Kick-off: laser alignment fixture for 200 mm wafer cassettes

Our field engineers still level the cassette platforms in vented load locks by eye, and wafers get scratched. They need a laser fixture that stands where the cassette stands and shows how far the robot's wafer is out of height and level. We expect to build 40 a year.

**It must fit**
- The platform takes a cassette's H-bar end: side bars 4 mm wide and 9.5 mm high, 194 mm over the outer flanks in front and 124 mm at the rear, and a 6.35 mm crossbar on the wafer axis.
- Slot 1 lies at 25.4 mm, pitch 6.35 mm. Measure in slots 1 to 4 and 22 to 25.
- Our controller supplies 12 V and 3.5 W in all, through 8-pin mini-DIN sockets. Its reference lies 181.04 ±0.05 mm above the platform at 20 °C, parallel within 0.05 mm. Other heights can be entered.
- Our alignment wafers have 3.2 mm holes at the centre, 62.9 mm behind it, and 17.1 mm in front of it, 55 mm to each side. A hand check through these, in slots 22 to 25, must show centring within 0.3 mm.
- The blade's two tracks run 33.5 mm either side of its axis. Service also measures along one track, and across both.

**Targets**
- Nothing touches the wafer during levelling; 3 mm free round its edge.
- A 0.05° tilt changes the readings by at least 0.1 mm between points. Points stay 5 mm inside the edge with the wafer 2 mm off centre.
- 270 mm wide, 220 high and 250 deep at most, without leads; 4 kg with them.
- No joint shifts under 50 N of handling load.
- Clean room, 18 to 28 °C; isopropanol wipes, no grease.
- Build cost under 5,000 euros.

We have machining, sheet metal, welding, printing and a metrology room with granite tables. Regular suppliers do castings, mouldings, extrusions, plating, anodising and electronics.

---

**Two groups of slots, one set of heads**

The slots to be measured lie in two groups, at 25.4 to 44.45 mm and 158.75 to 177.8 mm above the platform. That is 152 mm from end to end. A compact triangulation head reads 80 ±20 mm, so one fixed set can't see both groups. A sliding carriage would put its own error into the height. A second set of heads would bring the draw to 6 W against the 3.5 W available.

So I give the frame cassette feet on both ends and turn it over. Upright, the heads look up at slots 22 to 25; inverted, they look down at slots 1 to 4. Nothing on the frame moves.

Three points define a plane. Three heads at 1 W each take 3 W, and a fourth would exceed the supply. I put the spots at 120° on a circle about the wafer axis. The least lever of such a triangle is 1.5 times the radius, so 0.1 mm at 0.05° needs a radius of at least 77 mm. The edge rule, with the wafer 2 mm off centre, allows at most 93 mm. I take 90 mm: 135 × tan 0.05° = 0.118 mm.

From here on I describe the frame inverted. The head faces lie 109.04 mm above the platform and the reference face 16 mm, so the heads read the reference at 93 mm. Slots 1 to 4 fall at 83 to 64 mm, and slots 22 to 25, upright, at 71 to 90 mm.

**Holding 181.04 mm**

A frame milled from one block starts as 225 × 208 × 197 mm, about 25 kg of aluminium for some 2.5 kg of finished pieces. A casting needs a pattern that 40 a year won't repay, and a weldment moves and must be machined afterwards. The cost aim settles it: flat plates, milled and screwed together, with accuracy only where height passes through.

Two side plates, 162.54 mm high, are the spacers between a reference plate and a sensor plate. Lapping holds the sensor plate's feet, the side plates and the target heads to ±0.008 mm each, and the target seats are milled to ±0.022 mm. The sum is ±0.046 mm.

The reference plate's tail reaches back past the side plates to carry the three rear targets. Two rear posts hold it, but I don't want them to fight the lapped height. Each post hangs on an upper dowel. Its foot has a vertical slot and flat-seated screws, which leave the tail about ±0.2 mm. It is set with gauge blocks on granite, then clamped. Two M3 screws at about 1,500 N and a friction of 0.15 hold some 450 N. This saves two more precise pieces.

The beams need a matt surface for zeroing, while the face that wafers may touch should be hard and clean. So the plate is nickel plated, and seven lapped stainless plugs sit flush in it, one under each place a beam can take. With three, the blade patterns would have to zero on bright nickel; the other four cost four more close seats.

**Room for the wafer, stiffness round it**

The side plates stand 209 mm apart below the opening's top at 90 mm, leaving the wafer 4.5 mm each side. Above that they thicken inward to 15.5 mm, to give the sensor plate a seat and its screws some metal. The tightest place is at the rear posts: their inner front corners lie 103.6 mm from the wafer axis, 3.6 mm off its edge.

Diagonals can't cross the opening, so the front truss is braced above it and has plain legs beside it. At the rear, two corner blocks 82 mm high stiffen the 4 mm posts.

Steel would turn about 2.5 kg of aluminium pieces into 7.4 kg, so the frame is aluminium. Without windows in the side plates, sensor plate and truss it would still gain about 1.1 kg and pass 4 kg. Handles need about 35 mm of finger room. They would make the frame 295 mm wide, 232 high or 255 deep, all over the limits, so it is carried by its frame.

**Moving the heads without mixing them up**

Each head sits in its own support with two pins and one screw. The sensor plate has seven sets of holes: three for the wafer triangle, three in line over one blade track, and one that moves the gold head across to make a right triangle. The outer blade spots keep to the wafer triangle's 90 mm radius, √(90² − 33.5²) = 83.5 mm before and behind the wafer axis. At 95 mm they would lie only 3 mm inside the edge of a wafer 2 mm off centre. The sight hole at the front of both plates lies 16.3 mm from their front edge, because at 11.5 mm it would cut into the counterbore of the front blade station. The pins differ in size, so a support can't go in turned round. The distance from pin to screw differs by colour, so each fits only its own stations. The rear cable clamps come off for the blade patterns.

For centring, a 3.175 mm dowel in a knob drops through reamed holes in the reference plate. It stands 43.8 mm out of the knob. Passing at most 16 mm of plate and foot, it reaches 27.8 mm beyond the face; slot 22 lies 22.3 mm beyond.

**Making forty a year**

Plates, truss, posts, bars, blocks, supports and clamps are milled, all in 6061-T6 except the reference plate, which is stress-free tooling plate. This asks for round inside corners in the windows and for holes and feet cut from one zero. Plugs and knob are turned from 303 stainless. The 6061 pieces are anodised, with fits and joint faces kept bare. Heads with leads and plugs, screws, dowels and ties are bought.

Assembly starts with pressing dowels into the loose plates and bonding the plugs. The lower crossbar and the side plates go on the reference plate. The heads go on their supports, and these, with the other crossbar and the corner blocks, on the sensor plate. That group is lowered onto the side plates. Truss and front bar follow, then the posts, with their foot screws tightened last. The leads are clamped, and their spare length is coiled and tied.

**Check against the brief**

- **Platform and slots:** met. Both ends carry the cassette's bars, and every slot asked for reads between 64 and 90 mm. In slot 25 only 2.5 mm remains between the wafer's top and the reference face, so the robot's lift there must be set below that.
- **Reference height:** met at the four targets between the side plates at 20 °C, ±0.046 mm by the sum above. The three on the tail depend on its setting and are to be tested. At 28 °C the frame grows 181 × 0.0000235 × 8 = 0.034 mm, which the controller doesn't correct unless the new height is entered.
- **Parallelism:** missed on the drawn tolerances. Two targets may differ by 2 × 0.046 = 0.092 mm, against 0.05 mm allowed. Each target head must be lapped to suit its measured seat, which leaves 0.048 mm between the side plates, and the tail must be set so that its three targets keep within the same 0.05 mm; then to be tested on granite, both ways up.
- **Wafer clearance:** met with the wafer centred, 3.6 mm at the posts; 2 mm off centre, as little as 1.6 mm remains. Whether the 3 mm applies there too is for the buyer to say; if so, the posts must move 1.7 mm back and the sides' lower inner faces 0.5 mm out. Nothing touches the wafer during levelling.
- **Tilt reading:** met on the wafer triangle, 0.118 mm. Missed on the blade patterns: in line, the heads don't see a sideways tilt, and the right triangle shows only 67 × tan 0.05° = 0.058 mm of it. The tracks would have to lie 115 mm apart for 0.1 mm, so I ask the buyer whether sideways tilt may be judged on the wafer triangle alone.
- **Edge distance:** met on the wafer triangle and the blade patterns, 8 mm against 5 mm with the wafer off centre.
- **Blade patterns:** the stations are there, each with a matt plug to zero on.
- **Centring:** to be tested. Hole position and pin lean use up to 0.2 mm at slot 22, and the crossbar's fit adds to that, as do the joints between the two plates. Only 0.1 mm is left for these, so their shares must be worked out first.
- **Supply:** met, 3 W of 3.5 W at 12 V, with mini-DIN plugs.
- **Size:** met, 239 × 197 × 220 mm without leads, within 270 × 220 × 250 mm.
- **Mass:** met by estimate. Plates 1.34, sides 0.46, other milled pieces 0.74, heads 0.40, small parts 0.1 and leads about 0.3 make 3.3 kg of the 4 kg allowed.
- **Handling load:** met by estimate. The weakest joint held by friction alone is a post's foot, with 450 N against 50 N; the preload is to be tested.
- **Clean room:** no grease anywhere. Wiping is to be tested, because the sensor plate's feet and the joint faces stay bare aluminium. The leads turn at the heads on less than 20 mm, under the usual five diameters (27 mm). They flex only when a head is moved, but this stays open: the head's maker must allow the radius, or the turn must grow to 27 mm.
- **Cost:** not costed; heads and pieces must be priced before release. Screwed plates, bought heads, no tooling and the granite-set tail serve it.

design.py (build123d, millimetres) builds the pieces and their assembly, and ends with product, the parts list, where each made piece names the folder of its shop programs. Its other words: joins: how the copies of a body hold; flexible: thin and springy; order: each copy with the way it comes from, and how far; show: about six seconds of the product at work; beside: lies by the product; in_place: wound, tied or threaded where it sits; yearly: how many are made in a year; spec: the ratings, loads, sizes and flows of such a product; harnesses: wires and cables with their ends, holds and runs, cut to length; tolerances: datums, sizes and fits that matter, by piece.

FILE: design.py
"""Laser alignment fixture for 200 mm wafer cassettes, standing inverted with its heads aiming down."""
from math import cos, radians, sin, tan

from build123d import *


# Fasteners: pitch, tap drill, clearance hole and counterbore by thread
PITCH = {2: 0.4, 3: 0.5, 4: 0.7}
TAP_DRILL = {d: d - pitch for d, pitch in PITCH.items()}
CLEAR = {2: 2.4, 3: 3.4, 4: 4.5}
CBORE = {2: 4.4, 3: 6, 4: 8}
CSK_D, CSK_SUNK = 6.8, 0.04  # ISO 10642 M3 heads lie just under the face
M3_DEPTHS, LONG_M3_DEPTHS = (8, 10.5), (9, 13)  # tapped and drilled; long where threads run out into windows
DOWEL_D, DOWEL_L, DOWEL_DEPTH = 3, 8, 4.5  # every pin is pressed home to the end of its reamed seat
PRESS, SLIP = 0.01, 0.03  # reamers under and over size, for ISO 2338 m6 pins
REAM_STOCK, REAM_SHORT = 0.2, 0.5  # the drill before a reamer is so much smaller and deeper
SLOT_PLAY = 0.5  # supports, posts, truss and crossbars locate in a hole and a slot, so that their pins can't bind
LOW_HEAD = {3: 2, 4: 2.8}  # DIN 7984

# Seating faces, on top and underneath: they stand in for a 200 mm cassette's H-bar end (SEMI E1)
WAFER_Y = 101.6  # wafer axis and crossbar, from the plates' front edge
RAIL_W, RAIL_H, RAIL_ANGLE, RAIL_R = 4, 9.5, 30, 5.5
RAIL_FRONT_X, RAIL_REAR_X = 97, 62  # outer flanks
RAIL_KNEE_Y, RAIL_GAP = 16, 33
CROSSBAR_W, CROSSBAR_H, CROSSBAR_R, CROSSBAR_WAY_D = 6.35, 9, 3, 3.6
CROSSBAR_SCREW_X, CROSSBAR_SEAT = 26, 5
CROSSBAR_DOWEL_X, CROSSBAR_DOWEL_DEPTH, CROSSBAR_HOLE_DEPTH, M2_DEPTHS = 45, 4, 4.5, (4.6, 5.3)
TAIL_X, TAIL_Y, TAIL_R, DEPTH = RAIL_REAR_X - RAIL_W, 184, 3.2, 208  # the plates' narrow end, between the rear posts

# Reference plate
REF_X, REF_T, REF_HEIGHT, LEDGE = 112.5, 6.5, 181.04, 0.5
REF_KNEE_Y, REF_KNEE_R = 115, 12  # where the taper begins, behind the side plates
REF_Z = RAIL_H + REF_T
HEIGHT = REF_Z + REF_HEIGHT
SIGHT_D, SIGHT_Y = 12.7, 16.3
CHECK_D, CHECK_HOLES = 3.2, [(0, WAFER_Y), (0, 164.5), (-55, 84.5), (55, 84.5)]
SPOT_R = 90
TARGET_D, TARGET_H, TARGET_SEAT_D, TARGET_CHAMFER = 9, 2, 9.5, 0.3
# A target's head lies dry on the floor of its seat; its shank is bonded with epoxy, which doesn't strain the lapped plate
TARGET_HOLE_D, TARGET_SHANK_D, TARGET_SHANK_L, TARGET_NECK_D, TARGET_NECK_W = 6, 5.9, 4.3, 5.4, 0.8
REF_CBORE_DEPTH = 3.2

# Alignment pin: a 1/8 x 2 inch dowel (ASME B18.8.2) in a knob. It drops through a check hole into the robot's blade.
GAUGE_D, GAUGE_L, KNOB_D, KNOB_H, KNOB_CHAMFER = 3.175, 50.8, 25, 10, 0.8
KNOB_HOLE_D, KNOB_HOLE_DEPTH, KNOB_AT = 3.16, 7, (-64, 231)

# Sensor plate
SENSOR_X, SENSOR_T, SENSOR_CBORE_DEPTH, WINDOW_R = 106.5, 9.5, 5.5, 5.5
SENSOR_Z = HEIGHT - RAIL_H - SENSOR_T
FRONT_WINDOW = [(-79, 7), (-20, 7), (-20, 25.5), (52, 25.5), (52, 7), (79, 7),
                (79, 38.5), (29, 67.5), (29, 85), (-29, 85), (-29, 67.5), (-79, 38.5)]
REAR_WINDOWS = [[(-57, 111), (-7.5, 111), (-7.5, 200), (-19.5, 200), (-19.5, 138), (-57, 138)],
                [(12.5, 111), (52, 111), (52, 138), (32.5, 138), (32.5, 199.5), (12.5, 199.5)]]
WING_X, WING_R, WING_Y = 68.5, 94, (66, 80.5, 151)  # the curved windows outside the rails
RELIEF_DEPTH = 4.5
FRONT_RELIEF = [(-66.5, 60), (66.5, 60), (55.5, 79), (-55.5, 79)]
REAR_RELIEF = [(-18, 126), (23, 126), (23, 138), (-18, 138)]

# Side plates
SIDE_L, SIDE_Z = 102.5, REF_Z - LEDGE
SIDE_LOW_X, SIDE_HIGH_X, OPENING_Z = 104.5, 97, 90  # inner faces below and above the wafer opening's top
SIDE_WINDOW_Y, SIDE_WINDOW_Z, SIDE_WINDOW_R = (12, 89), [(28, 85), (103.5, 167)], 6.5
SIDE_RELIEF_Y, SIDE_RELIEF_Z = 46, 157
SIDE_TOP_SCREWS = [(101, 6.5 + 38 * i) for i in range(3)]
SIDE_FOOT_SCREWS = [(108.5, 6.5), (108.5, 70)]

# Truss and front bar: two parts of one octagon
TRUSS_T, TRUSS_X, TRUSS_H, TRUSS_BEVEL = 4, 119.5, 180, (23.5, 30)
TRUSS_BAR, BRACE_W, BRACE_ANGLE, BRACE_Z, TRUSS_R = 6.4, 7.4, 40, 177.5, 3.2
OPENING_X, LEG_Z, BAR_TOP_Z = 105, 20.5, 15.9
TRUSS_TOP_SCREWS = [(25.4, 183), (76.8, 183)]
TRUSS_SIDE_SCREWS = [(103, 162), (103, 99), (109.2, 35)]
TRUSS_DOWELS = [(s * 93, 182.5) for s in (-1, 1)]  # slot, hole
BAR_SCREWS = [(64.5 * i, 12.2) for i in (-1, 0, 1)]

# Corner blocks and rear posts
BLOCK_X, BLOCK_Y, BLOCK_H, BLOCK_BEVELS = (48.5, 74), 173, 82, (3, 7)
BLOCK_SCREWS = [(67, 178.5), (53, 193), (53, 204)]
POST_Y, POST_W, POST_H = 187.5, 28.5, 196
POST_DOWEL_Y, POST_SCREW_PITCH = 198.5, 12
# A post hangs on its upper dowel. The slot at its foot and its flat-seated screws leave the reference plate's tail free:
# the tail is set to the reference height on granite, and the foot screws are tightened last
POST_SCREWS = [(POST_DOWEL_Y + s * POST_SCREW_PITCH / 2, z) for z in (REF_Z - REF_T / 2, 104, 162) for s in (-1, 1)]
POST_DOWELS = [(POST_DOWEL_Y, REF_Z - REF_T / 2), (POST_DOWEL_Y, SENSOR_Z + SENSOR_T / 2)]
POST_NOTCH_Z, POST_NOTCH_R, POST_NOTCH_DEPTH = 94, 8, 4  # in the rear edge

# Laser heads and supports: x runs outward from the laser spot, z = 0 is the sensor plate's underside
HEAD_L, HEAD_T, HEAD_BEVEL, HEAD_DROP, HEAD_END = 60, 20, 15, 9, 10.5
HEAD_X, HEAD_Z, HEAD_FACE = HEAD_END - HEAD_L / 2, -HEAD_DROP - HEAD_L / 2, -HEAD_DROP - HEAD_L
HEAD_HOLE_PITCH, HEAD_R, HEAD_RECESS, HEAD_RECESS_DEPTH, COVER_SCREW_D = 50, 1.5, 10.4, 1, 3.2
HEAD_SCREWS = [(HEAD_X + s * HEAD_HOLE_PITCH / 2, HEAD_Z - s * HEAD_HOLE_PITCH / 2) for s in (-1, 1)]
COVER_SCREWS = [(HEAD_X - 27, HEAD_Z - 27), (HEAD_X + 27, HEAD_Z - 17), (HEAD_X + 11, HEAD_Z + 27)]
BOOT_D, BOOT_X, BOOT_Z = 8, HEAD_END - 4, -15
GLASS = (48, 12, 1)
LAMP_D, LAMP_Y, LAMP_Z = 2.6, -4, (-47.5, -53)
WEB_T, FLANGE_T, FLANGE_Y = 4.5, 8.5, -11
STOP_T, STOP_Y, STOP_H = 5.5, -3, 49  # the wall that the head's end lies against
SUPPORT_WINDOW, SUPPORT_WINDOW_R = 42, 5.5
HEAD_CBORE_DEPTH = 3  # the outer screw is sunk, so that it passes the corner block
PIN_X, PIN_Y, PIN_PITCH = -42.5, -7, 51
# The longer outer pin enters first. Turned round, it can't enter the inner pin's slot, and holds the support out of the screw's reach.
INNER_PIN_D, INNER_PIN_L, OUTER_PIN_D, OUTER_PIN_L, PIN_DEPTH = 3, 12, 4, 14, 7
SUPPORT_PINS = {INNER_PIN_D: (PIN_X, PIN_Y), OUTER_PIN_D: (PIN_X + PIN_PITCH, PIN_Y)}
KEY = {"gold": 25.5, "blue": 19, "red": 30.5}  # inner pin to screw: a support only fits its own stations
HEAD_ANGLE = {"gold": 210, "blue": 330, "red": 90}
BLADE_X, BLADE_FRONT_Y, BLADE_MIDDLE_Y, BLADE_REAR_Y = 33.5, 18.1, 99, 185.1  # spots over the robot's blade
MOUNT_CBORE_DEPTH, MARK_D, MARK_DEPTH = 6, 8, 0.5

# Cables
CABLE_D = 5.4
CLAMP_L, CLAMP_W, CLAMP_H, CLAMP_PITCH = 29, 7, 9, 22
CABLE_PITCH = CABLE_D + 0.2
GROOVE_W, GROOVE_H = 3 * CABLE_PITCH, CABLE_D - 0.6  # the groove squeezes the jackets
GROOVE_R, GROOVE_MOUTH_R = 1.8, 1.5  # the cables bend over rounded mouths
CLAMP_X, CLAMP_Y, SPARE_CLAMP_R, SPARE_CLAMP_ANGLE = 33, 203.5, 99, 56.5
PLUG_D, PLUG_R, PLUG_ARM, PLUG_NOSE = 15, 3, 26, 12
SHELL_D, SHELL_WALL, SHELL_L = 9.5, 0.5, 7  # mini-DIN with 8 pins
TURN_X, TURN_R, TURN_DROP = 8, 19, 6
COIL_LAY_R, COIL_TURNS, COIL_START, COIL_STEP = 6.3, 5, -30, 15
COILS = [((0, 227, 84), 48, 30), ((37, 254, 92), 44, 45), ((16, 281, 86), 42, 30)]  # centre, radius, angle at which the cable leaves
TIE_R, TIE_W, TIE_T, TIE_HEAD = COIL_LAY_R + CABLE_D / 2 - 0.1, 3.6, 1.2, (4.6, 6.4, 6.2)
TIES = [(0, 56), (0, 138), (1, 115), (2, 125), (1, 250), (2, 275)]  # coil, angle
MARKER_ANGLES, MARKER_L = (1470, 1245, 1365), 18  # where each coil wears its colour
LABEL_L, LABEL_LEAD, LABEL_AT, LABEL_ANGLE = 28, 74, (-14, 36, BOOT_Z - TURN_DROP), 15

WAFER_AXIS = Pos(0, WAFER_Y)
STATION = {colour: WAFER_AXIS * Rot(Z=angle) * Pos(SPOT_R, 0) for colour, angle in HEAD_ANGLE.items()}
# Head patterns: equilateral (the first three), in line (the next three), and right triangle (gold moves on to the last).
# For those two the rear cable clamps come off, and the side ones take the cables.
STATIONS = [("gold", STATION["gold"], 39), ("blue", STATION["blue"], 9), ("red", STATION["red"], 15),  # colour, spot, inner pin to mark
            ("blue", Pos(BLADE_X, BLADE_FRONT_Y), 34), ("gold", Pos(BLADE_X, BLADE_MIDDLE_Y), 39),
            ("red", Pos(BLADE_X, BLADE_REAR_Y) * Rot(Z=90), 15), ("gold", Pos(-BLADE_X, BLADE_REAR_Y) * Rot(Z=90), 39)]
HOLE_SETS = [(colour, spot * Pos(PIN_X, PIN_Y), mark) for colour, spot, mark in STATIONS]
PIN_SLOTS = [place for _, place, _ in HOLE_SETS]
PIN_HOLES = [(place * Pos(PIN_PITCH, 0)).position for place in PIN_SLOTS]
MOUNT_HOLES = [(place * Pos(KEY[colour], 0)).position for colour, place, _ in HOLE_SETS]
MARKS = [(place * Pos(x, 0, SENSOR_T)).position for _, place, x in HOLE_SETS]
MARKS[1] -= (0, 0, RELIEF_DEPTH)
CLAMPS = [Pos(s * CLAMP_X, CLAMP_Y) for s in (1, -1)] + [WAFER_AXIS * Rot(Z=s * SPARE_CLAMP_ANGLE) * Pos(0, SPARE_CLAMP_R) for s in (-1, 1)]
CLAMP_HOLES = [(place * Pos(s * CLAMP_PITCH / 2, 0)).position for place in CLAMPS for s in (-1, 1)]
SPOTS = [spot.position for _, spot, _ in STATIONS]
CROSSBAR_SCREWS = [(s * CROSSBAR_SCREW_X, WAFER_Y) for s in (-1, 1)]
CROSSBAR_DOWELS = [(s * CROSSBAR_DOWEL_X, WAFER_Y) for s in (-1, 1)]
UP, DOWN, FRONT, BACK, LEFT, RIGHT = (0, 0, 1), (0, 0, -1), (0, -1, 0), (0, 1, 0), (-1, 0, 0), (1, 0, 0)
# Holes in the plates' edges: places, and the way the edge looks
REF_EDGE_THREADS = [([(x, 0, z - REF_Z) for x, z in BAR_SCREWS], FRONT),
                    *[([(s * TAIL_X, y, z - REF_Z) for y, z in POST_SCREWS[:2]], (s, 0, 0)) for s in (-1, 1)]]
REF_EDGE_DOWELS = [([(s * TAIL_X, POST_DOWEL_Y, -REF_T / 2)], (s, 0, 0)) for s in (-1, 1)]
SENSOR_EDGE_THREADS = [([(s * x, 0, z - SENSOR_Z) for s in (-1, 1) for x, z in TRUSS_TOP_SCREWS], FRONT)]
SENSOR_EDGE_DOWELS = [([(x, 0, z - SENSOR_Z) for x, z in TRUSS_DOWELS], FRONT),
                      *[([(s * TAIL_X, POST_DOWEL_Y, SENSOR_T / 2)], (s, 0, 0)) for s in (-1, 1)]]


def both(points):
    """The points and their mirror images in x."""
    return [(s * x, v) for s in (-1, 1) for x, v in points]


def level(points, z):
    return [(Vector(p).X, Vector(p).Y, z) for p in points]


def facing(points, way):
    return [Location(Plane(p, z_dir=way)) for p in points]


def blind_holes(points, way, d, depth, drill_d, drill_depth):
    """Tapped or reamed holes in the face that looks toward way, with the drilled hole beyond."""
    with Locations(*facing(points, way)):
        Hole(d / 2, depth)
        Hole(drill_d / 2, drill_depth)


def tapped_holes(points, way, depths=M3_DEPTHS, d=3):
    blind_holes(points, way, d, depths[0], TAP_DRILL[d], depths[1])


def dowel_seats(points, way, depth, fit=-PRESS):
    blind_holes(points, way, DOWEL_D + fit, depth, DOWEL_D - REAM_STOCK, depth + REAM_SHORT)


def slots(places, pin_d, plane=Plane.XY):
    with BuildSketch(plane) as sketch:
        with Locations(*places):
            SlotCenterToCenter(SLOT_PLAY, pin_d + SLIP)
    return sketch.sketch


def edge_holes(threads, dowels, depths=M3_DEPTHS):
    for points, way in threads:
        tapped_holes(points, way, depths)
    for points, way in dowels:
        with Locations(*facing(points, way)):
            Hole((DOWEL_D - PRESS) / 2, DOWEL_DEPTH)


def crossbar_holes(z, way):
    tapped_holes(level(CROSSBAR_SCREWS, z), way, M2_DEPTHS, 2)
    dowel_seats(level(CROSSBAR_DOWELS, z), way, CROSSBAR_DOWEL_DEPTH)


def milled_polygon(points):
    """An anticlockwise outline, rounded in the corners that a cutter inside it leaves round."""
    p = [Vector(q) for q in points]
    corners = [b for a, b, c in zip(p[-1:] + p, p, p[1:] + p) if (b - a).cross(c - b).Z > 0]
    with BuildSketch() as sketch:
        Polygon(*points, align=None)
        fillet([v for v in sketch.vertices() if Vector(v) in corners], WINDOW_R)
    return sketch.sketch


def rails():
    bend_y = RAIL_KNEE_Y + (RAIL_FRONT_X - RAIL_REAR_X) / tan(radians(RAIL_ANGLE))
    mitre, end_y = RAIL_W * tan(radians(RAIL_ANGLE / 2)), WAFER_Y - RAIL_GAP / 2
    with BuildSketch() as sketch:
        Polygon((RAIL_FRONT_X, 0), (RAIL_FRONT_X, RAIL_KNEE_Y), (RAIL_REAR_X, bend_y), (RAIL_REAR_X, end_y), (TAIL_X, end_y),
                (TAIL_X, bend_y - mitre), (RAIL_FRONT_X - RAIL_W, RAIL_KNEE_Y - mitre), (RAIL_FRONT_X - RAIL_W, 0), align=None)
        fillet(sketch.vertices().filter_by_position(Axis.Y, 1, end_y - 1), RAIL_R)
        with Locations((TAIL_X, end_y + RAIL_GAP)):
            Rectangle(RAIL_W, TAIL_Y - end_y - RAIL_GAP, align=Align.MIN)
        mirror(about=Plane.YZ)
    return sketch.sketch


def reference_outline():
    half = [(REF_X, 0), (REF_X, SIDE_L), (SIDE_LOW_X, SIDE_L), (SIDE_LOW_X, REF_KNEE_Y), (RAIL_REAR_X, TAIL_Y), (TAIL_X, TAIL_Y), (TAIL_X, DEPTH)]
    with BuildSketch() as sketch:
        Polygon(*half, *[(-x, y) for x, y in reversed(half)], align=None)
        fillet([v for v in sketch.vertices() if (abs(v.X), v.Y) in [(SIDE_LOW_X, SIDE_L), (TAIL_X, TAIL_Y)]], TAIL_R)
        fillet(sketch.vertices().filter_by_position(Axis.Y, REF_KNEE_Y - 1, REF_KNEE_Y + 1), REF_KNEE_R)
    return sketch.sketch


def make_reference_plate():
    """z = 0 is the reference face, y = 0 the front edge."""
    with BuildPart() as plate:
        extrude(reference_outline(), REF_T, dir=DOWN)
        extrude(rails(), REF_Z, dir=DOWN)
        with BuildSketch():  # ledges that register the side plates
            with Locations(*both([(REF_X, DEPTH / 2)])):
                Rectangle(2 * (REF_X - SIDE_LOW_X), DEPTH)
        extrude(amount=-LEDGE, mode=Mode.SUBTRACT)
        with Locations((0, SIGHT_Y)):
            Hole(SIGHT_D / 2)
        with Locations(*CHECK_HOLES):
            Hole(CHECK_D / 2)
        with Locations(*SPOTS):
            CounterBoreHole(TARGET_HOLE_D / 2, TARGET_SEAT_D / 2, TARGET_H)
        with Locations(*facing(level(both(SIDE_FOOT_SCREWS), -REF_T), DOWN)):
            CounterBoreHole(CLEAR[3] / 2, CBORE[3] / 2, REF_CBORE_DEPTH)
        crossbar_holes(-REF_T, DOWN)
        edge_holes(REF_EDGE_THREADS, REF_EDGE_DOWELS)
    return plate.part


def make_target_plug():
    with BuildPart() as plug:
        with BuildSketch():
            Circle(TARGET_D / 2)
        extrude(amount=-TARGET_H)
        with BuildSketch():
            Circle(TARGET_SHANK_D / 2)
        extrude(amount=-TARGET_H - TARGET_SHANK_L)
        with BuildSketch(Plane.XY.offset(-TARGET_H)):  # the neck frees the shoulder and takes up spare epoxy
            Circle(TARGET_D / 2)
            Circle(TARGET_NECK_D / 2, mode=Mode.SUBTRACT)
        extrude(amount=-TARGET_NECK_W, mode=Mode.SUBTRACT)
        rims = plug.edges().filter_by(GeomType.CIRCLE).sort_by(Axis.Z)
        chamfer([rims[0], rims[-1]], TARGET_CHAMFER)
    return plug.part


def make_pin_knob():
    with BuildPart() as knob:
        Cylinder(KNOB_D / 2, KNOB_H, align=(Align.CENTER, Align.CENTER, Align.MIN))
        chamfer(knob.edges().filter_by(GeomType.CIRCLE), KNOB_CHAMFER)
        blind_holes([(0, 0, KNOB_H)], UP, KNOB_HOLE_D, KNOB_HOLE_DEPTH, round(KNOB_HOLE_D), KNOB_HOLE_DEPTH + REAM_SHORT)
    return knob.part


def sensor_outline():
    with BuildSketch() as sketch:
        with Locations(WAFER_AXIS):
            Circle(SENSOR_X)
        Rectangle(2 * SENSOR_X + 2, TAIL_Y, align=(Align.CENTER, Align.MIN), mode=Mode.INTERSECT)
        Rectangle(2 * SENSOR_X, WAFER_Y, align=(Align.CENTER, Align.MIN))
        Rectangle(2 * TAIL_X, DEPTH, align=(Align.CENTER, Align.MIN))
        fillet([v for v in sketch.vertices() if Vector(abs(v.X), v.Y) == Vector(TAIL_X, TAIL_Y)], TAIL_R)
    return sketch.sketch


def sensor_windows():
    tip_y, heel_y, end_y = WING_Y
    with BuildSketch() as sketch:
        with BuildLine():
            end = ((WING_R ** 2 - (end_y - WAFER_Y) ** 2) ** 0.5, end_y)
            Polyline(end, (WING_X, end_y), (WING_X, heel_y), (WING_R, tip_y), (WING_R, WAFER_Y))
            RadiusArc((WING_R, WAFER_Y), end, -WING_R)
        make_face()
        fillet([v for v in sketch.vertices() if abs(v.Y - WAFER_Y) > 1], WINDOW_R)
        mirror(about=Plane.YZ)
        for points in [FRONT_WINDOW, *REAR_WINDOWS]:
            add(milled_polygon(points))
    return sketch.sketch


def make_sensor_plate():
    """z = 0 is the face that carries the supports, y = 0 the front edge."""
    with BuildPart() as plate:
        extrude(sensor_outline(), SENSOR_T, dir=UP)
        extrude(rails(), SENSOR_T + RAIL_H, dir=UP)
        extrude(sensor_windows(), SENSOR_T, dir=UP, mode=Mode.SUBTRACT)
        with BuildSketch(Plane.XY.offset(SENSOR_T)):
            add([milled_polygon(FRONT_RELIEF), milled_polygon(REAR_RELIEF)])
        extrude(amount=-RELIEF_DEPTH, mode=Mode.SUBTRACT)
        with Locations((0, SIGHT_Y)):
            Hole(SIGHT_D / 2)
        with Locations(*PIN_HOLES):
            Hole((OUTER_PIN_D + SLIP) / 2)
        extrude(slots(PIN_SLOTS, INNER_PIN_D), SENSOR_T, mode=Mode.SUBTRACT)
        with Locations(*level(MOUNT_HOLES, SENSOR_T)):
            CounterBoreHole(CLEAR[4] / 2, CBORE[4] / 2, MOUNT_CBORE_DEPTH)
        with Locations(*MARKS):
            Hole(MARK_D / 2, MARK_DEPTH)
        with Locations(*level(both(SIDE_TOP_SCREWS + BLOCK_SCREWS), SENSOR_T)):
            CounterBoreHole(CLEAR[3] / 2, CBORE[3] / 2, SENSOR_CBORE_DEPTH)
        with Locations(*CLAMP_HOLES):
            Hole(3 / 2)
        crossbar_holes(SENSOR_T, UP)
        edge_holes(SENSOR_EDGE_THREADS, SENSOR_EDGE_DOWELS, LONG_M3_DEPTHS)
    return plate.part


def make_crossbar(lower=False):
    with BuildPart() as bar:
        with BuildSketch():
            Rectangle(2 * RAIL_REAR_X, CROSSBAR_W)
        extrude(amount=CROSSBAR_H)
        fillet(bar.edges().filter_by(Axis.X).group_by(Axis.Z)[-1], CROSSBAR_R)
        with Locations(*level(both([(CROSSBAR_SCREW_X, 0)]), CROSSBAR_H)):
            CounterBoreHole(CLEAR[2] / 2, CBORE[2] / 2, CROSSBAR_H - CROSSBAR_SEAT)
        dowel_seats(both([(CROSSBAR_DOWEL_X, 0)]), DOWN, CROSSBAR_HOLE_DEPTH, SLIP)
        extrude(slots([(-CROSSBAR_DOWEL_X, 0)], DOWEL_D), CROSSBAR_HOLE_DEPTH, mode=Mode.SUBTRACT)
        if lower:  # lets the alignment pin through to the check hole on the wafer axis
            Hole(CROSSBAR_WAY_D / 2)
    return bar.part


def side_windows():
    with BuildSketch(Plane.YZ) as sketch:
        for low, high in SIDE_WINDOW_Z:
            with Locations((SIDE_WINDOW_Y[0], low - SIDE_Z)):
                RectangleRounded(SIDE_WINDOW_Y[1] - SIDE_WINDOW_Y[0], high - low, SIDE_WINDOW_R, align=Align.MIN)
    return sketch.sketch


def make_side_plate(side):
    """side: -1 left, 1 right. The origin is the outer face's lower front corner."""
    height = SENSOR_Z - SIDE_Z
    section = [(REF_X, SIDE_Z), (REF_X, SENSOR_Z), (SIDE_HIGH_X, SENSOR_Z), (SIDE_HIGH_X, OPENING_Z),
               (SIDE_LOW_X, OPENING_Z), (SIDE_LOW_X, SIDE_Z)]
    with BuildPart() as plate:
        with BuildSketch(Plane.XZ):
            Polygon(*[(side * (x - REF_X), z - SIDE_Z) for x, z in section], align=None)
        extrude(amount=SIDE_L, dir=BACK)
        extrude(side_windows(), REF_X - SIDE_HIGH_X, both=True, mode=Mode.SUBTRACT)
        with Locations((0, 0, height)):  # corner relief, flush with the sensor plate's edge
            Box(2 * (REF_X - SENSOR_X), 2 * SIDE_RELIEF_Y, 2 * (SENSOR_Z - SIDE_RELIEF_Z), mode=Mode.SUBTRACT)
        for points, way in side_threads(side):
            tapped_holes(points, way, LONG_M3_DEPTHS)
    return plate.part


def side_threads(side):
    return [([(side * (x - REF_X), y, SENSOR_Z - SIDE_Z) for x, y in SIDE_TOP_SCREWS], UP),
            ([(side * (x - REF_X), y, 0) for x, y in SIDE_FOOT_SCREWS], DOWN),
            ([(side * (x - REF_X), 0, z - SIDE_Z) for x, z in TRUSS_SIDE_SCREWS], FRONT)]


def octagon():
    """The outline that truss and front bar share."""
    (bevel_x, bevel_z), low, high = TRUSS_BEVEL, (HEIGHT - TRUSS_H) / 2, (HEIGHT + TRUSS_H) / 2
    half = [(TRUSS_X - bevel_x, low), (TRUSS_X, low + bevel_z), (TRUSS_X, high - bevel_z), (TRUSS_X - bevel_x, high)]
    Polygon(*half, *[(-x, z) for x, z in reversed(half)], align=None)


def truss_outline():
    with BuildSketch() as sketch:
        octagon()
        RectangleRounded(2 * OPENING_X, 2 * OPENING_Z, TRUSS_R, mode=Mode.SUBTRACT)
        Rectangle(2 * TRUSS_X, 2 * LEG_Z, mode=Mode.SUBTRACT)
    return sketch.sketch


def truss_windows():
    with BuildSketch() as sketch:
        with Locations((0, BRACE_Z)):
            Rectangle(2 * SIDE_HIGH_X, BRACE_Z - OPENING_Z - TRUSS_BAR, align=(Align.CENTER, Align.MAX))
            Rectangle(TRUSS_BAR, TRUSS_H, mode=Mode.SUBTRACT)
            for s in (-1, 1):
                Rectangle(3 * TRUSS_X, BRACE_W, rotation=s * BRACE_ANGLE, mode=Mode.SUBTRACT)
        fillet(sketch.vertices(), TRUSS_R)
    return sketch.sketch


def make_truss():
    """Lies on its back; y is the height over the platform."""
    with BuildPart() as truss:
        extrude(truss_outline(), TRUSS_T)
        extrude(truss_windows(), TRUSS_T, mode=Mode.SUBTRACT)
        with Locations(*level(both(TRUSS_TOP_SCREWS + TRUSS_SIDE_SCREWS), TRUSS_T)):
            CounterSinkHole(CLEAR[3] / 2, CSK_D / 2, counter_sink_angle=90)
        extrude(slots(TRUSS_DOWELS[:1], DOWEL_D), TRUSS_T, mode=Mode.SUBTRACT)
        with Locations(TRUSS_DOWELS[1]):
            Hole((DOWEL_D + SLIP) / 2)
    return truss.part


def front_bar_outline():
    with BuildSketch() as sketch:
        octagon()
        Rectangle(2 * TRUSS_X, 2 * BAR_TOP_Z, mode=Mode.INTERSECT)
    return sketch.sketch


def make_front_bar():
    with BuildPart() as bar:
        extrude(front_bar_outline(), TRUSS_T)
        with Locations(*level(BAR_SCREWS, TRUSS_T)):
            CounterSinkHole(CLEAR[3] / 2, CSK_D / 2, counter_sink_angle=90)
    return bar.part


def block_threads(side):
    return [([(side * (x - TAIL_X), y - TAIL_Y, 0) for x, y in BLOCK_SCREWS], UP),
            ([(0, y - TAIL_Y, z - SENSOR_Z) for y, z in POST_SCREWS[2:]], (side, 0, 0))]


def make_corner_block(side):
    """z = 0 lies on the sensor plate, x = 0 on the rear post."""
    (inner, outer), (front, back) = BLOCK_X, BLOCK_BEVELS
    section = [(inner, BLOCK_Y), (outer - front, BLOCK_Y), (outer, BLOCK_Y + front), (outer, TAIL_Y - back), (outer - back, TAIL_Y),
               (TAIL_X, TAIL_Y), (TAIL_X, DEPTH), (inner, DEPTH)]
    with BuildPart() as block:
        with BuildSketch():
            Polygon(*[(side * (x - TAIL_X), y - TAIL_Y) for x, y in section], align=None)
        extrude(amount=BLOCK_H, dir=DOWN)
        for points, way in block_threads(side):
            tapped_holes(points, way)
    return block.part


def on_post(points, x=0):
    return [(x, y - POST_Y, z - HEIGHT / 2) for y, z in points]


def post_outline():
    with BuildSketch(Plane.YZ) as sketch:
        Rectangle(POST_W, POST_H, align=(Align.MIN, Align.CENTER))
        with Locations((POST_W + POST_NOTCH_R - POST_NOTCH_DEPTH, POST_NOTCH_Z - HEIGHT / 2)):
            Circle(POST_NOTCH_R, mode=Mode.SUBTRACT)
    return sketch.sketch


def post_slot():
    return slots([(0, 0)], DOWEL_D, Plane(on_post(POST_DOWELS)[0], x_dir=UP, z_dir=RIGHT))


def make_rear_post(side):
    """The origin is the middle of the inner face's front edge."""
    with BuildPart() as post:
        extrude(post_outline(), RAIL_W, dir=(side, 0, 0))
        with Locations(*facing(on_post(POST_SCREWS, side * RAIL_W), (side, 0, 0))):
            CounterBoreHole(CLEAR[3] / 2, CBORE[3] / 2, LOW_HEAD[3])
        extrude(post_slot(), RAIL_W, both=True, mode=Mode.SUBTRACT)
        with Locations(*facing(on_post(POST_DOWELS[1:]), (side, 0, 0))):
            Hole((DOWEL_D + SLIP) / 2)
    return post.part


def support_window():
    with BuildSketch(Plane.XZ) as sketch:
        with Locations((HEAD_X, HEAD_Z)):
            RectangleRounded(SUPPORT_WINDOW, SUPPORT_WINDOW, SUPPORT_WINDOW_R)
    return sketch.sketch


def make_support(colour):
    inner, seat = HEAD_END - HEAD_L, HEAD_T / 2
    with BuildPart() as support:
        with Locations((inner, seat, HEAD_FACE)):  # web
            Box(HEAD_L + STOP_T, WEB_T, -HEAD_FACE, align=Align.MIN)
        with Locations((inner, FLANGE_Y, -FLANGE_T)):  # flange
            Box(HEAD_L + STOP_T, seat - FLANGE_Y, FLANGE_T, align=Align.MIN)
        with Locations((HEAD_END, STOP_Y, HEAD_FACE)):  # stop wall; the cable passes above it
            Box(STOP_T, seat - STOP_Y, STOP_H, align=Align.MIN)
        with BuildSketch():  # bevels that clear the side plates
            with Locations((HEAD_END + STOP_T, FLANGE_Y), (HEAD_END + STOP_T, seat + WEB_T)):
                RegularPolygon(STOP_T, 4)
        extrude(amount=HEAD_FACE, mode=Mode.SUBTRACT)
        extrude(support_window(), HEAD_T, dir=BACK, mode=Mode.SUBTRACT)
        with Locations(WEB_HOLES[0]):
            Hole(CLEAR[4] / 2)
        with Locations(WEB_HOLES[1]):
            CounterBoreHole(CLEAR[4] / 2, CBORE[4] / 2, HEAD_CBORE_DEPTH)
        for d, at in SUPPORT_PINS.items():
            blind_holes([at], UP, d - PRESS, PIN_DEPTH, d - REAM_STOCK, FLANGE_T)
        with Locations((PIN_X + KEY[colour], PIN_Y)):
            Hole(4 / 2, FLANGE_T)
    return support.part


def clamp_groove():
    with BuildSketch(Plane.XZ) as sketch:
        RectangleRounded(GROOVE_W, 2 * GROOVE_H, GROOVE_R)
    return sketch.sketch


def make_cable_clamp():
    with BuildPart() as clamp:
        Box(CLAMP_L, CLAMP_W, CLAMP_H, align=(Align.CENTER, Align.CENTER, Align.MAX))
        extrude(clamp_groove(), CLAMP_W, both=True, mode=Mode.SUBTRACT)
        front, _, back = clamp.edges(Select.NEW).group_by(Axis.Y)
        fillet(front + back, GROOVE_MOUTH_R)
        with GridLocations(CLAMP_PITCH, 0, 2, 1):
            Hole(CLEAR[3] / 2)
    return clamp.part


def make_laser_head():
    with BuildPart() as head:
        with Locations((HEAD_X, 0, HEAD_Z)):
            Box(HEAD_L, HEAD_T, HEAD_L)
        chamfer(head.edges().filter_by(Axis.Y).group_by(Axis.Z)[-1].sort_by(Axis.X)[-1], HEAD_BEVEL)
        fillet(head.edges().filter_by(Axis.Y), HEAD_R)
        with BuildSketch(Plane.YZ.offset(BOOT_X)):  # cable boot
            with Locations((0, BOOT_Z)):
                Circle(BOOT_D / 2)
        extrude(amount=-HEAD_BEVEL)
        with BuildSketch(Plane.XZ.offset(HEAD_T / 2)):  # corner recesses and the cover's screws
            with Locations(*HEAD_SCREWS):
                RectangleRounded(HEAD_RECESS, HEAD_RECESS, 2)
            with Locations(*COVER_SCREWS):
                Circle(COVER_SCREW_D / 2 + 0.3)
                Circle(COVER_SCREW_D / 2, mode=Mode.SUBTRACT)
                Rectangle(2, 0.5)
                Rectangle(0.5, 2)
        extrude(amount=-HEAD_RECESS_DEPTH, mode=Mode.SUBTRACT)
        with Locations(*facing([(x, 0, z) for x, z in HEAD_SCREWS], FRONT)):
            Hole(4 / 2)
        with Locations((HEAD_X, 0, HEAD_FACE + GLASS[2] / 2)):
            Box(*GLASS, mode=Mode.SUBTRACT)
        with Locations(*LAMPS):
            Hole(LAMP_D / 2, 1)
    return head.part


def make_head_glass():
    with BuildPart() as glass:
        Box(*GLASS, align=(Align.CENTER, Align.CENTER, Align.MIN))
    return glass.part


def make_head_lamp():
    with BuildPart() as lamp:
        Cylinder(LAMP_D / 2, 2)
        fillet(lamp.edges().sort_by(Axis.Z)[-1], 0.9)
    return lamp.part


def make_screw(d, length, countersunk=False, low=False):
    """ISO 4762 cap screw, ISO 10642 countersunk screw, or DIN 7984 low-head screw."""
    head_d, key = (2.24 * d, 2) if countersunk else {2: (3.8, 1.5), 3: (5.5, 2 if low else 2.5), 4: (7, 2.5 if low else 3)}[d]
    if countersunk:
        top, head = 0, [(d / 2, (d - head_d) / 2), (head_d / 2, 0)]
    else:
        top = LOW_HEAD[d] if low else d
        head = [(d / 2, 0), (head_d / 2, 0), (head_d / 2, top - 0.1 * d), (head_d / 2 - 0.1 * d, top)]
    with BuildPart() as screw:
        with BuildSketch(Plane.XZ):
            Polygon((0, -length), (0.4 * d, -length), (d / 2, 0.1 * d - length), *head, (0, top), align=None)
        revolve(axis=Axis.Z)
        with BuildSketch(Plane.XY.offset(top)):
            RegularPolygon(key / 2, 6, major_radius=False)
        extrude(amount=-d / 2, mode=Mode.SUBTRACT)
    return screw.part


def make_dowel(d, length):
    with BuildPart() as dowel:
        Cylinder(d / 2, length, align=(Align.CENTER, Align.CENTER, Align.MIN))
        chamfer(dowel.edges().filter_by(GeomType.CIRCLE), d / 10)
    return dowel.part


def make_plug_body():
    """The cable comes down z into the arm; the contacts point along x."""
    with BuildPart() as body:
        with Locations((0, 0, PLUG_ARM / 2 - PLUG_D / 2)):
            Box(PLUG_D, PLUG_D, PLUG_ARM)
        fillet(body.edges(), PLUG_R)
        Cone(PLUG_D / 2 - 1, BOOT_D / 2, PLUG_ARM, align=(Align.CENTER, Align.CENTER, Align.MIN))
        with BuildSketch(Plane.YZ):
            Circle(PLUG_D / 2 - 1)
        extrude(amount=PLUG_NOSE)
        add(Pos(X=PLUG_NOSE) * make_plug_shell(), mode=Mode.SUBTRACT)
    return body.part


def make_plug_shell():
    """Half of it is moulded into the body."""
    with BuildPart() as shell:
        with BuildSketch(Plane.YZ):
            Circle(SHELL_D / 2)
            Circle(SHELL_D / 2 - SHELL_WALL, mode=Mode.SUBTRACT)
        extrude(amount=SHELL_L, both=True)
        with BuildSketch(Plane.YZ.offset(-SHELL_L)):  # anchoring flange
            Circle(SHELL_D / 2 + 2 * SHELL_WALL)
            Circle(SHELL_D / 2 - SHELL_WALL, mode=Mode.SUBTRACT)
        extrude(amount=2 * SHELL_WALL)
    return shell.part


def make_cable_tie():
    with BuildPart() as tie:
        Cylinder(TIE_R + TIE_T, TIE_W)
        with Locations((-TIE_R - TIE_HEAD[0] / 2, 0)):
            Box(*TIE_HEAD)
        Hole(TIE_R)
    return tie.part


def on_coil(i, angle):
    """A place on a cable's spare length; each turn lies a little further round the bundle."""
    centre, r, end = COILS[i]
    lay = 30 + 300 * (angle - COIL_START) / (360 * COIL_TURNS + end - COIL_START)
    return Pos(centre) * Rot(Y=angle) * Pos(Vector(r, 0) + Vector(COIL_LAY_R, 0).rotate(Axis.Z, lay))


def plug_place(i, spin):
    """The cable runs straight on from its coil until the plug lies on the platform."""
    end = COILS[i][2]
    leaves, slope = on_coil(i, 360 * COIL_TURNS + end), radians(end)
    elbow_z = (PLUG_D / 2 - PLUG_R) * (cos(slope) + sin(slope)) + PLUG_R
    return leaves * Pos(Z=(elbow_z - leaves.position.Z) / cos(slope)) * Rot(Z=spin)

WEB_HOLES = facing([(x, HEAD_T / 2 + WEB_T, z) for x, z in HEAD_SCREWS], BACK)
LAMPS = facing([(HEAD_END - HEAD_L, LAMP_Y, z) for z in LAMP_Z], LEFT)
HEADS = [Pos(Z=SENSOR_Z) * place for place in STATION.values()]
CROSSBARS = [Pos(0, WAFER_Y, RAIL_H) * Rot(X=180), Pos(0, WAFER_Y, HEIGHT - RAIL_H)]
PLUGS = [plug_place(i, spin) for i, spin in enumerate((90, 90, 180))]

if __name__ == "__main__":
    dowel, inner_pin, outer_pin = make_dowel(DOWEL_D, DOWEL_L), make_dowel(INNER_PIN_D, INNER_PIN_L), make_dowel(OUTER_PIN_D, OUTER_PIN_L)
    frame_screw, crossbar_screw, clamp_screw = make_screw(3, 10), make_screw(2, 8), make_screw(3, 16)
    bar_screw, sunk_screw, post_screw = make_screw(3, 8, True), make_screw(3, 10, True), make_screw(3, 8, low=True)
    head_screw, low_screw, mount_screw = make_screw(4, 20), make_screw(4, 16, low=True), make_screw(4, 10)
    target, clamp = make_target_plug(), make_cable_clamp()
    head, glass, lamp, plug, shell = make_laser_head(), make_head_glass(), make_head_lamp(), make_plug_body(), make_plug_shell()
    assembly = Compound(children=[
        Pos(Z=REF_Z) * make_reference_plate(),  # Reference plate-1
        Pos(Z=SENSOR_Z) * make_sensor_plate(),  # Sensor plate-1
        Pos(-REF_X, 0, SIDE_Z) * make_side_plate(-1),  # Left side plate-1
        Pos(REF_X, 0, SIDE_Z) * make_side_plate(1),  # Right side plate-1
        Rot(X=90) * make_truss(),  # Truss-1
        Rot(X=90) * make_front_bar(),  # Front bar-1
        Pos(-TAIL_X, TAIL_Y, SENSOR_Z) * make_corner_block(-1),  # Left corner block-1
        Pos(TAIL_X, TAIL_Y, SENSOR_Z) * make_corner_block(1),  # Right corner block-1
        Pos(-TAIL_X, POST_Y, HEIGHT / 2) * make_rear_post(-1),  # Left rear post-1
        Pos(TAIL_X, POST_Y, HEIGHT / 2) * make_rear_post(1),  # Right rear post-1
        HEADS[0] * make_support("gold"),  # Gold support-1
        HEADS[1] * make_support("blue"),  # Blue support-1
        HEADS[2] * make_support("red"),  # Red support-1
        CROSSBARS[0] * make_crossbar(lower=True),  # Lower crossbar-1
        CROSSBARS[1] * make_crossbar(),  # Crossbar-1
        Pos(KNOB_AT) * make_pin_knob(),  # Pin knob-1
        Pos(*KNOB_AT, KNOB_H - KNOB_HOLE_DEPTH) * make_dowel(GAUGE_D, GAUGE_L),  # Alignment pin-1
        *[Pos(p) * target for p in level(SPOTS, REF_Z)],  # Target plug
        *[Pos(Z=SENSOR_Z) * place * clamp for place in CLAMPS],  # Cable clamp
        *[place * head for place in HEADS],  # Laser head
        *[place * Pos(HEAD_X, 0, HEAD_FACE) * glass for place in HEADS],  # Head glass
        *[place * LAMPS[0] * lamp for place in HEADS],  # Amber lamp
        *[place * LAMPS[1] * lamp for place in HEADS],  # Green lamp
        *[place * plug for place in PLUGS],  # Plug body
        *[place * Pos(X=PLUG_NOSE) * shell for place in PLUGS],  # Plug shell
        *[Pos(COILS[i][0]) * Rot(Y=angle) * Pos(X=COILS[i][1]) * make_cable_tie() for i, angle in TIES],  # Cable tie
        *[place * Pos(*SUPPORT_PINS[OUTER_PIN_D], -PIN_DEPTH) * outer_pin for place in HEADS],  # Support pin
        *[place * Pos(*SUPPORT_PINS[INNER_PIN_D], -PIN_DEPTH) * inner_pin for place in HEADS],  # Inner support pin
        *[place * WEB_HOLES[0] * head_screw for place in HEADS],  # Head screw
        *[place * WEB_HOLES[1] * Pos(Z=-HEAD_CBORE_DEPTH) * low_screw for place in HEADS],  # Low head screw
        *[Pos(p) * mount_screw for p in level(MOUNT_HOLES[:3], SENSOR_Z + SENSOR_T - MOUNT_CBORE_DEPTH)],  # Mount screw
        *[at * frame_screw for at in facing(level(both(SIDE_FOOT_SCREWS), RAIL_H + REF_CBORE_DEPTH), DOWN)],  # Frame screw
        *[Pos(p) * frame_screw for p in level(both(BLOCK_SCREWS) + both(SIDE_TOP_SCREWS), SENSOR_Z + SENSOR_T - SENSOR_CBORE_DEPTH)],  # Frame screw
        *[Rot(X=90) * Pos(p) * sunk_screw for p in level(both(TRUSS_TOP_SCREWS + TRUSS_SIDE_SCREWS), TRUSS_T - CSK_SUNK)],  # Truss screw
        *[Rot(X=90) * Pos(p) * bar_screw for p in level(BAR_SCREWS, TRUSS_T - CSK_SUNK)],  # Bar screw
        *[Pos(s * (RAIL_REAR_X - LOW_HEAD[3]), y, z) * Rot(Y=s * 90) * post_screw for s in (-1, 1) for y, z in POST_SCREWS],  # Post screw
        *[place * Pos(s * CROSSBAR_SCREW_X, 0, CROSSBAR_SEAT) * crossbar_screw for place in CROSSBARS for s in (-1, 1)],  # Crossbar screw
        *[at * clamp_screw for at in facing(level(CLAMP_HOLES, SENSOR_Z - CLAMP_H), DOWN)],  # Clamp screw
        *[place * Pos(s * CROSSBAR_DOWEL_X, 0, -CROSSBAR_DOWEL_DEPTH) * dowel for place in CROSSBARS for s in (-1, 1)],  # Dowel
        *[Rot(X=90) * Pos(p) * dowel for p in level(TRUSS_DOWELS, -DOWEL_DEPTH)],  # Dowel
        *[Pos(s * (TAIL_X - DOWEL_DEPTH), y, z) * Rot(Y=s * 90) * dowel for s in (-1, 1) for y, z in POST_DOWELS],  # Dowel
    ])


def copies(name, first, last):
    return [f"{name}-{i}" for i in range(first, last + 1)]


def put(names, way, travel=25):
    return {"put": [names] if isinstance(names, str) else names, "from": way, "travel": travel}


def made(folder, finish="#222228 anodised", material="aluminium 6061-T6"):
    return {"folder": folder, "material": material, "finish": finish}


def head_group(i, colour):
    return {"group": colour, "steps": [
        {"put": [f"{colour.title()} support-1"]}, put([f"Support pin-{i}", f"Inner support pin-{i}"], UP),
        put([f"{name}-{i}" for name in ("Laser head", "Head glass", "Amber lamp", "Green lamp")], -HEADS[i - 1].y_axis.direction),
        put([f"Head screw-{i}", f"Low head screw-{i}"], HEADS[i - 1].y_axis.direction)]}


def low_head_screw(d, length, grams):
    return {"bought": f"low head cap screw DIN 7984 M{d}x{length}", "finish": "blackened steel", "material": "steel", "grams": grams,
            "threads": [{"male": True, "d": d, "pitch": PITCH[d], "from": (0, 0, 0), "to": (0, 0, -length)}]}


def turn(i):
    """The way from a head's boot round its support."""
    return [(HEADS[i] * Pos(TURN_X, TURN_R, BOOT_Z - TURN_DROP * a / 180) * Rot(Z=a) * Pos(0, -TURN_R)).position for a in range(45, 180, 45)]


def sleeve(name, place, length):
    return {f"{name} {end}": {"at": (place * Pos(Z=z)).position, "along": place.z_axis.direction} for end, z in (("start", length / 2), ("end", -length / 2))}


def grip(clamp, lane):
    at = CLAMPS[clamp - 1] * Pos(lane * CABLE_PITCH, 0, SENSOR_Z - GROOVE_H / 2)
    return {"by": f"Cable clamp-{clamp}", "after": f"Cable clamp-{clamp}", "at": at.position, "along": BACK}


def harness(i, lane, to_clamp, to_coil, label=False, **holds):
    """From a head through the right rear clamp and a coil to its plug; label adds the serial-number sleeve."""
    colour, boot, inlet = list(STATION)[i], HEADS[i] * Pos(BOOT_X, 0, BOOT_Z), PLUGS[i] * Pos(Z=PLUG_ARM)
    angles = range(COIL_START, 360 * COIL_TURNS + COILS[i][2] + 1, COIL_STEP)
    before = [on_coil(i, a).position for a in angles if a < MARKER_ANGLES[i] - 2 * COIL_STEP]
    after = [on_coil(i, a).position for a in angles if a > MARKER_ANGLES[i] + 2 * COIL_STEP]
    holds |= {"clamp": grip(1, lane), **sleeve("marker", on_coil(i, MARKER_ANGLES[i]), MARKER_L)}
    # Inside the frame the cable lies free at its set length; the spare length is wound by hand and kept so by two ties
    runs = [{"via": ["label end" if label else "head", *to_clamp, "clamp"]},
            {"via": ["clamp", *to_coil, *before, "marker start"], "dressed": True},
            {"via": ["marker start", MARKER_L, "marker end"], "cover": f"{colour.replace('gold', 'yellow')} shrink"},
            {"via": ["marker end", *after, "plug"], "dressed": True}]
    if label:
        holds |= sleeve("label", HEADS[i] * Pos(LABEL_AT) * Rot(Z=LABEL_ANGLE) * Rot(Y=90), LABEL_L)
        runs += [{"via": ["head", LABEL_LEAD, *turn(i), "label start"]}, {"via": ["label start", LABEL_L, "label end"], "cover": "white shrink"}]
    return {"name": f"{colour.title()} head cable", "after": "Plug body-3", "holds": holds, "runs": runs,
            "ends": {"head": {"on": f"Laser head-{i + 1}", "by": "lead", "at": boot.position, "out": boot.x_axis.direction},
                     "plug": {"on": f"Plug body-{i + 1}", "by": "mould", "at": inlet.position, "out": inlet.z_axis.direction}},
            "cables": [{"kind": "8x0.14 screened sensor cable", "d": CABLE_D, "from": "head", "to": "plug",
                        "cores": [[net, str(pin), str(pin), core, amps] for pin, (net, core, amps) in enumerate(CORES, 1)]}]}


CORES = [("+12V", "brown", 0.1), ("0V", "blue", 0.1), ("NEAR", "black", 0.01), ("FAR", "white", 0.01),
         ("AGND", "grey", 0.01), ("LASER_ON", "pink", 0.01), ("MONITOR", "yellow", 0.01), ("RANGE", "green", 0.01)]
SEAT_BAND, LAPPED_BAND, CHECK_ZONE = 0.022, 0.008, 0.1
ON_RAIL = (RAIL_FRONT_X - RAIL_W / 2, RAIL_KNEE_Y / 2)
HANDS = (("Left", -1), ("Right", 1))
DYE = {"gold": "#d99a3c", "blue": "#1672b4", "red": "#9c2230"}
HEAD_UNIT = "laser displacement sensor head 80 +-20 mm, class 2, 12 V 1 W"
PLUG_UNIT = "moulded mini-DIN plug, 8 pins, angled"
product = {
    "name": "Laser alignment fixture for 200 mm wafer cassettes",
    "yearly": 40,
    "pieces": {
        "Reference plate": made("reference_plate", "nickel", "aluminium tooling plate"),
        **{name: made(name.lower().replace(" ", "_")) for name in (
            "Sensor plate", "Left side plate", "Right side plate", "Truss", "Front bar", "Left corner block", "Right corner block",
            "Left rear post", "Right rear post", "Crossbar", "Lower crossbar")},
        **{f"{colour.title()} support": made(f"{colour}_support", f"{dye} anodised") for colour, dye in DYE.items()},
        "Target plug": made("target_plug", "stainless steel", "stainless steel 303"),
        "Pin knob": made("pin_knob", "stainless steel", "stainless steel 303"),
        "Cable clamp": made("cable_clamp", "#c9cbce anodised"),
        "Laser head": {"bought": HEAD_UNIT, "finish": "black paint", "material": "zinc", "grams": 130, "threads": [
            {"male": False, "d": 4, "pitch": PITCH[4], "from": (x, HEAD_T / 2, z), "to": (x, HEAD_RECESS_DEPTH - HEAD_T / 2, z)} for x, z in HEAD_SCREWS]},
        "Head glass": {"bought": HEAD_UNIT, "finish": "dark red glass", "material": "glass", "grams": 1.5},
        "Amber lamp": {"bought": HEAD_UNIT, "finish": "orange plastic", "material": "PC", "grams": 0.1},
        "Green lamp": {"bought": HEAD_UNIT, "finish": "green plastic", "material": "PC", "grams": 0.1},
        "Plug body": {"bought": PLUG_UNIT, "finish": "black plastic", "material": "PVC", "grams": 9},
        "Plug shell": {"bought": PLUG_UNIT, "finish": "nickel", "material": "brass", "grams": 1},
        "Cable tie": {"bought": "cable tie 3.6 x 140, nylon, 180 N", "material": "pa66", "finish": "black plastic", "grams": 0.7, "flexible": True},
        "Support pin": {"bought": f"ISO2338 {OUTER_PIN_D}x{OUTER_PIN_L}", "finish": "stainless steel"},
        "Inner support pin": {"bought": f"ISO2338 {INNER_PIN_D}x{INNER_PIN_L}", "finish": "stainless steel"},
        "Alignment pin": {"bought": "ground dowel pin 1/8 x 2 inch, ASME B18.8.2", "finish": "stainless steel", "material": "stainless steel", "grams": 3.2},
        "Dowel": {"bought": f"ISO2338 {DOWEL_D}x{DOWEL_L}", "finish": "stainless steel"},
        "Low head screw": low_head_screw(4, 16, 1.9),
        "Post screw": low_head_screw(3, 8, 0.7),
        **{name: {"bought": size, "finish": "blackened steel"} for name, size in {
            "Head screw": "ISO4762 M4x20", "Mount screw": "ISO4762 M4x10", "Frame screw": "ISO4762 M3x10", "Clamp screw": "ISO4762 M3x16",
            "Crossbar screw": "ISO4762 M2x8", "Bar screw": "ISO10642 M3x8", "Truss screw": "ISO10642 M3x10"}.items()}},
    "joins": [
        *[[name, "Reference plate-1", "glue"] for name in copies("Target plug", 1, len(SPOTS))],
        *[[f"Dowel-{i}", "Reference plate-1", "press"] for i in (1, 2, 7, 9)],
        *[[f"Dowel-{i}", "Sensor plate-1", "press"] for i in (3, 4, 5, 6, 8, 10)],
        *[[f"{pin}-{i}", f"{colour.title()} support-1", "press"] for i, colour in enumerate(STATION, 1) for pin in ("Support pin", "Inner support pin")],
        ["Alignment pin-1", "Pin knob-1", "press"]],
    "beside": ["Pin knob-1", "Alignment pin-1"],
    "order": [  # all pins are pressed into the loose pieces
        {"put": ["Reference plate-1"]}, put(copies("Dowel", 1, 2), DOWN), put("Dowel-7", LEFT), put("Dowel-9", RIGHT),
        put(copies("Target plug", 1, len(SPOTS)), UP), put("Lower crossbar-1", DOWN), put(copies("Crossbar screw", 1, 2), DOWN),
        put(["Left side plate-1", "Right side plate-1"], UP), put(copies("Frame screw", 1, 4), DOWN),
        *[head_group(i, colour) for i, colour in enumerate(STATION, 1)],
        {"group": "top", "steps": [
            {"put": ["Sensor plate-1"]}, put(copies("Dowel", 3, 4), UP), put(copies("Dowel", 5, 6), FRONT), put("Dowel-8", LEFT), put("Dowel-10", RIGHT),
            put("Crossbar-1", UP), put(copies("Crossbar screw", 3, 4), UP),
            put(["Left corner block-1", "Right corner block-1"], DOWN), put(copies("Frame screw", 5, 10), UP),
            *[put(f"@{colour}", DOWN) for colour in STATION], put(copies("Mount screw", 1, 3), UP)]},
        put("@top", UP, 100), put(copies("Frame screw", 11, 16), UP),
        put(["Truss-1", "Front bar-1"], FRONT), put(copies("Truss screw", 1, 10) + copies("Bar screw", 1, 3), FRONT),
        put("Left rear post-1", LEFT), put(copies("Post screw", 3, 6), LEFT), put("Right rear post-1", RIGHT), put(copies("Post screw", 9, 12), RIGHT),
        put(copies("Post screw", 1, 2), LEFT), put(copies("Post screw", 7, 8), RIGHT),
        *[put([f"Plug body-{i}", f"Plug shell-{i}"], RIGHT, 60) for i in (1, 2, 3)],
        *[{"put": names, "path": [(0, 0, -100), (0, -DEPTH - 20, 0)]} for names in (copies("Cable clamp", 1, 4), copies("Clamp screw", 1, 8))],
        {"put": copies("Cable tie", 1, len(TIES)), "in_place": "tied"},
        {"group": "pin", "steps": [{"put": ["Pin knob-1"]}, put("Alignment pin-1", UP)]}, put("@pin", LEFT, 70)],
    "harnesses": [
        harness(0, 0, [183, (-20, 52, 156.5), (20, 120, 164)],
                [(33, 217, 174), (33, 227, 168), (33, 235, 159), (34, 238, 147), (35, 237, 135), (39, 233, 123)], label=True),
        harness(1, 1, [211, *turn(1), (82, 92.5, 157), (61, 128, 168), (42, 158, 173)], [(40, 232, 172), (47, 252, 158), (62, 257, 137)]),
        harness(2, -1, [84, (0, 218.5, 163), (-10.5, 229.5, 166.5), (-28, 229.5, 172), (-38.5, 218.5, 175.5), "entry",
                        195, (-34, 145, 173), (-6, 124, 170), (22, 145, 173)], [(26, 245, 168), (29, 274, 150), (42, 284, 129)], entry=grip(2, -1))],
    "show": [{"light": False, "seconds": 1}, {"light": True, "seconds": 5}],
    "tolerances": {  # rail, side plate, target seat and target head add up to +-0.046 of the reference height's +-0.05
        "Reference plate": {"general": "ISO 2768-fH", "datums": [(REF_X - 2, SIDE_L / 2, -LEDGE)], "features": [
            *[{"at": p, "place": LAPPED_BAND} for p in [(0, WAFER_Y / 2, 0), (*ON_RAIL, -REF_Z)]],
            *[{"at": p + (TARGET_D / 2 - 0.5, 0, -TARGET_H), "place": SEAT_BAND} for p in SPOTS],
            *[{"at": p, "size": "H7", "position": CHECK_ZONE} for p in level(CHECK_HOLES, -REF_T / 2)]]},
        "Sensor plate": {"general": "ISO 2768-fH", "datums": [(0, WAFER_Y, 0)], "features": [{"at": (*ON_RAIL, SENSOR_T + RAIL_H), "place": LAPPED_BAND}]},
        "Target plug": {"datums": [(TARGET_D / 2 - 0.5, 0, -TARGET_H)], "features": [{"at": (0, 0, 0), "place": LAPPED_BAND}]},
        **{f"{colour.title()} support": {"features": [{"at": p, "size": "H6"} for p in level(SUPPORT_PINS.values(), -PIN_DEPTH / 2)]} for colour in STATION},
        **{f"{hand} side plate": {"datums": [(-2 * side, SIDE_L / 2, 0)], "features": [{"at": (-2 * side, SIDE_L - 5, SENSOR_Z - SIDE_Z), "place": LAPPED_BAND}]}
           for hand, side in HANDS}},
    # A separate controller supplies and reads the heads; the circuits end at the plugs
    "spec": {"wafer": 200, "volts": 12, "watts": 3, "range_c": [18, 28], "size": [2 * TRUSS_X, None, HEIGHT],
             "mates": [["Reference plate-1", "cassette H-bar end 200", [0, WAFER_Y, 0], DOWN],
                       ["Sensor plate-1", "cassette H-bar end 200", [0, WAFER_Y, HEIGHT], UP],
                       *[[name, "mini-DIN 8"] for name in copies("Plug shell", 1, 3)]]},
}
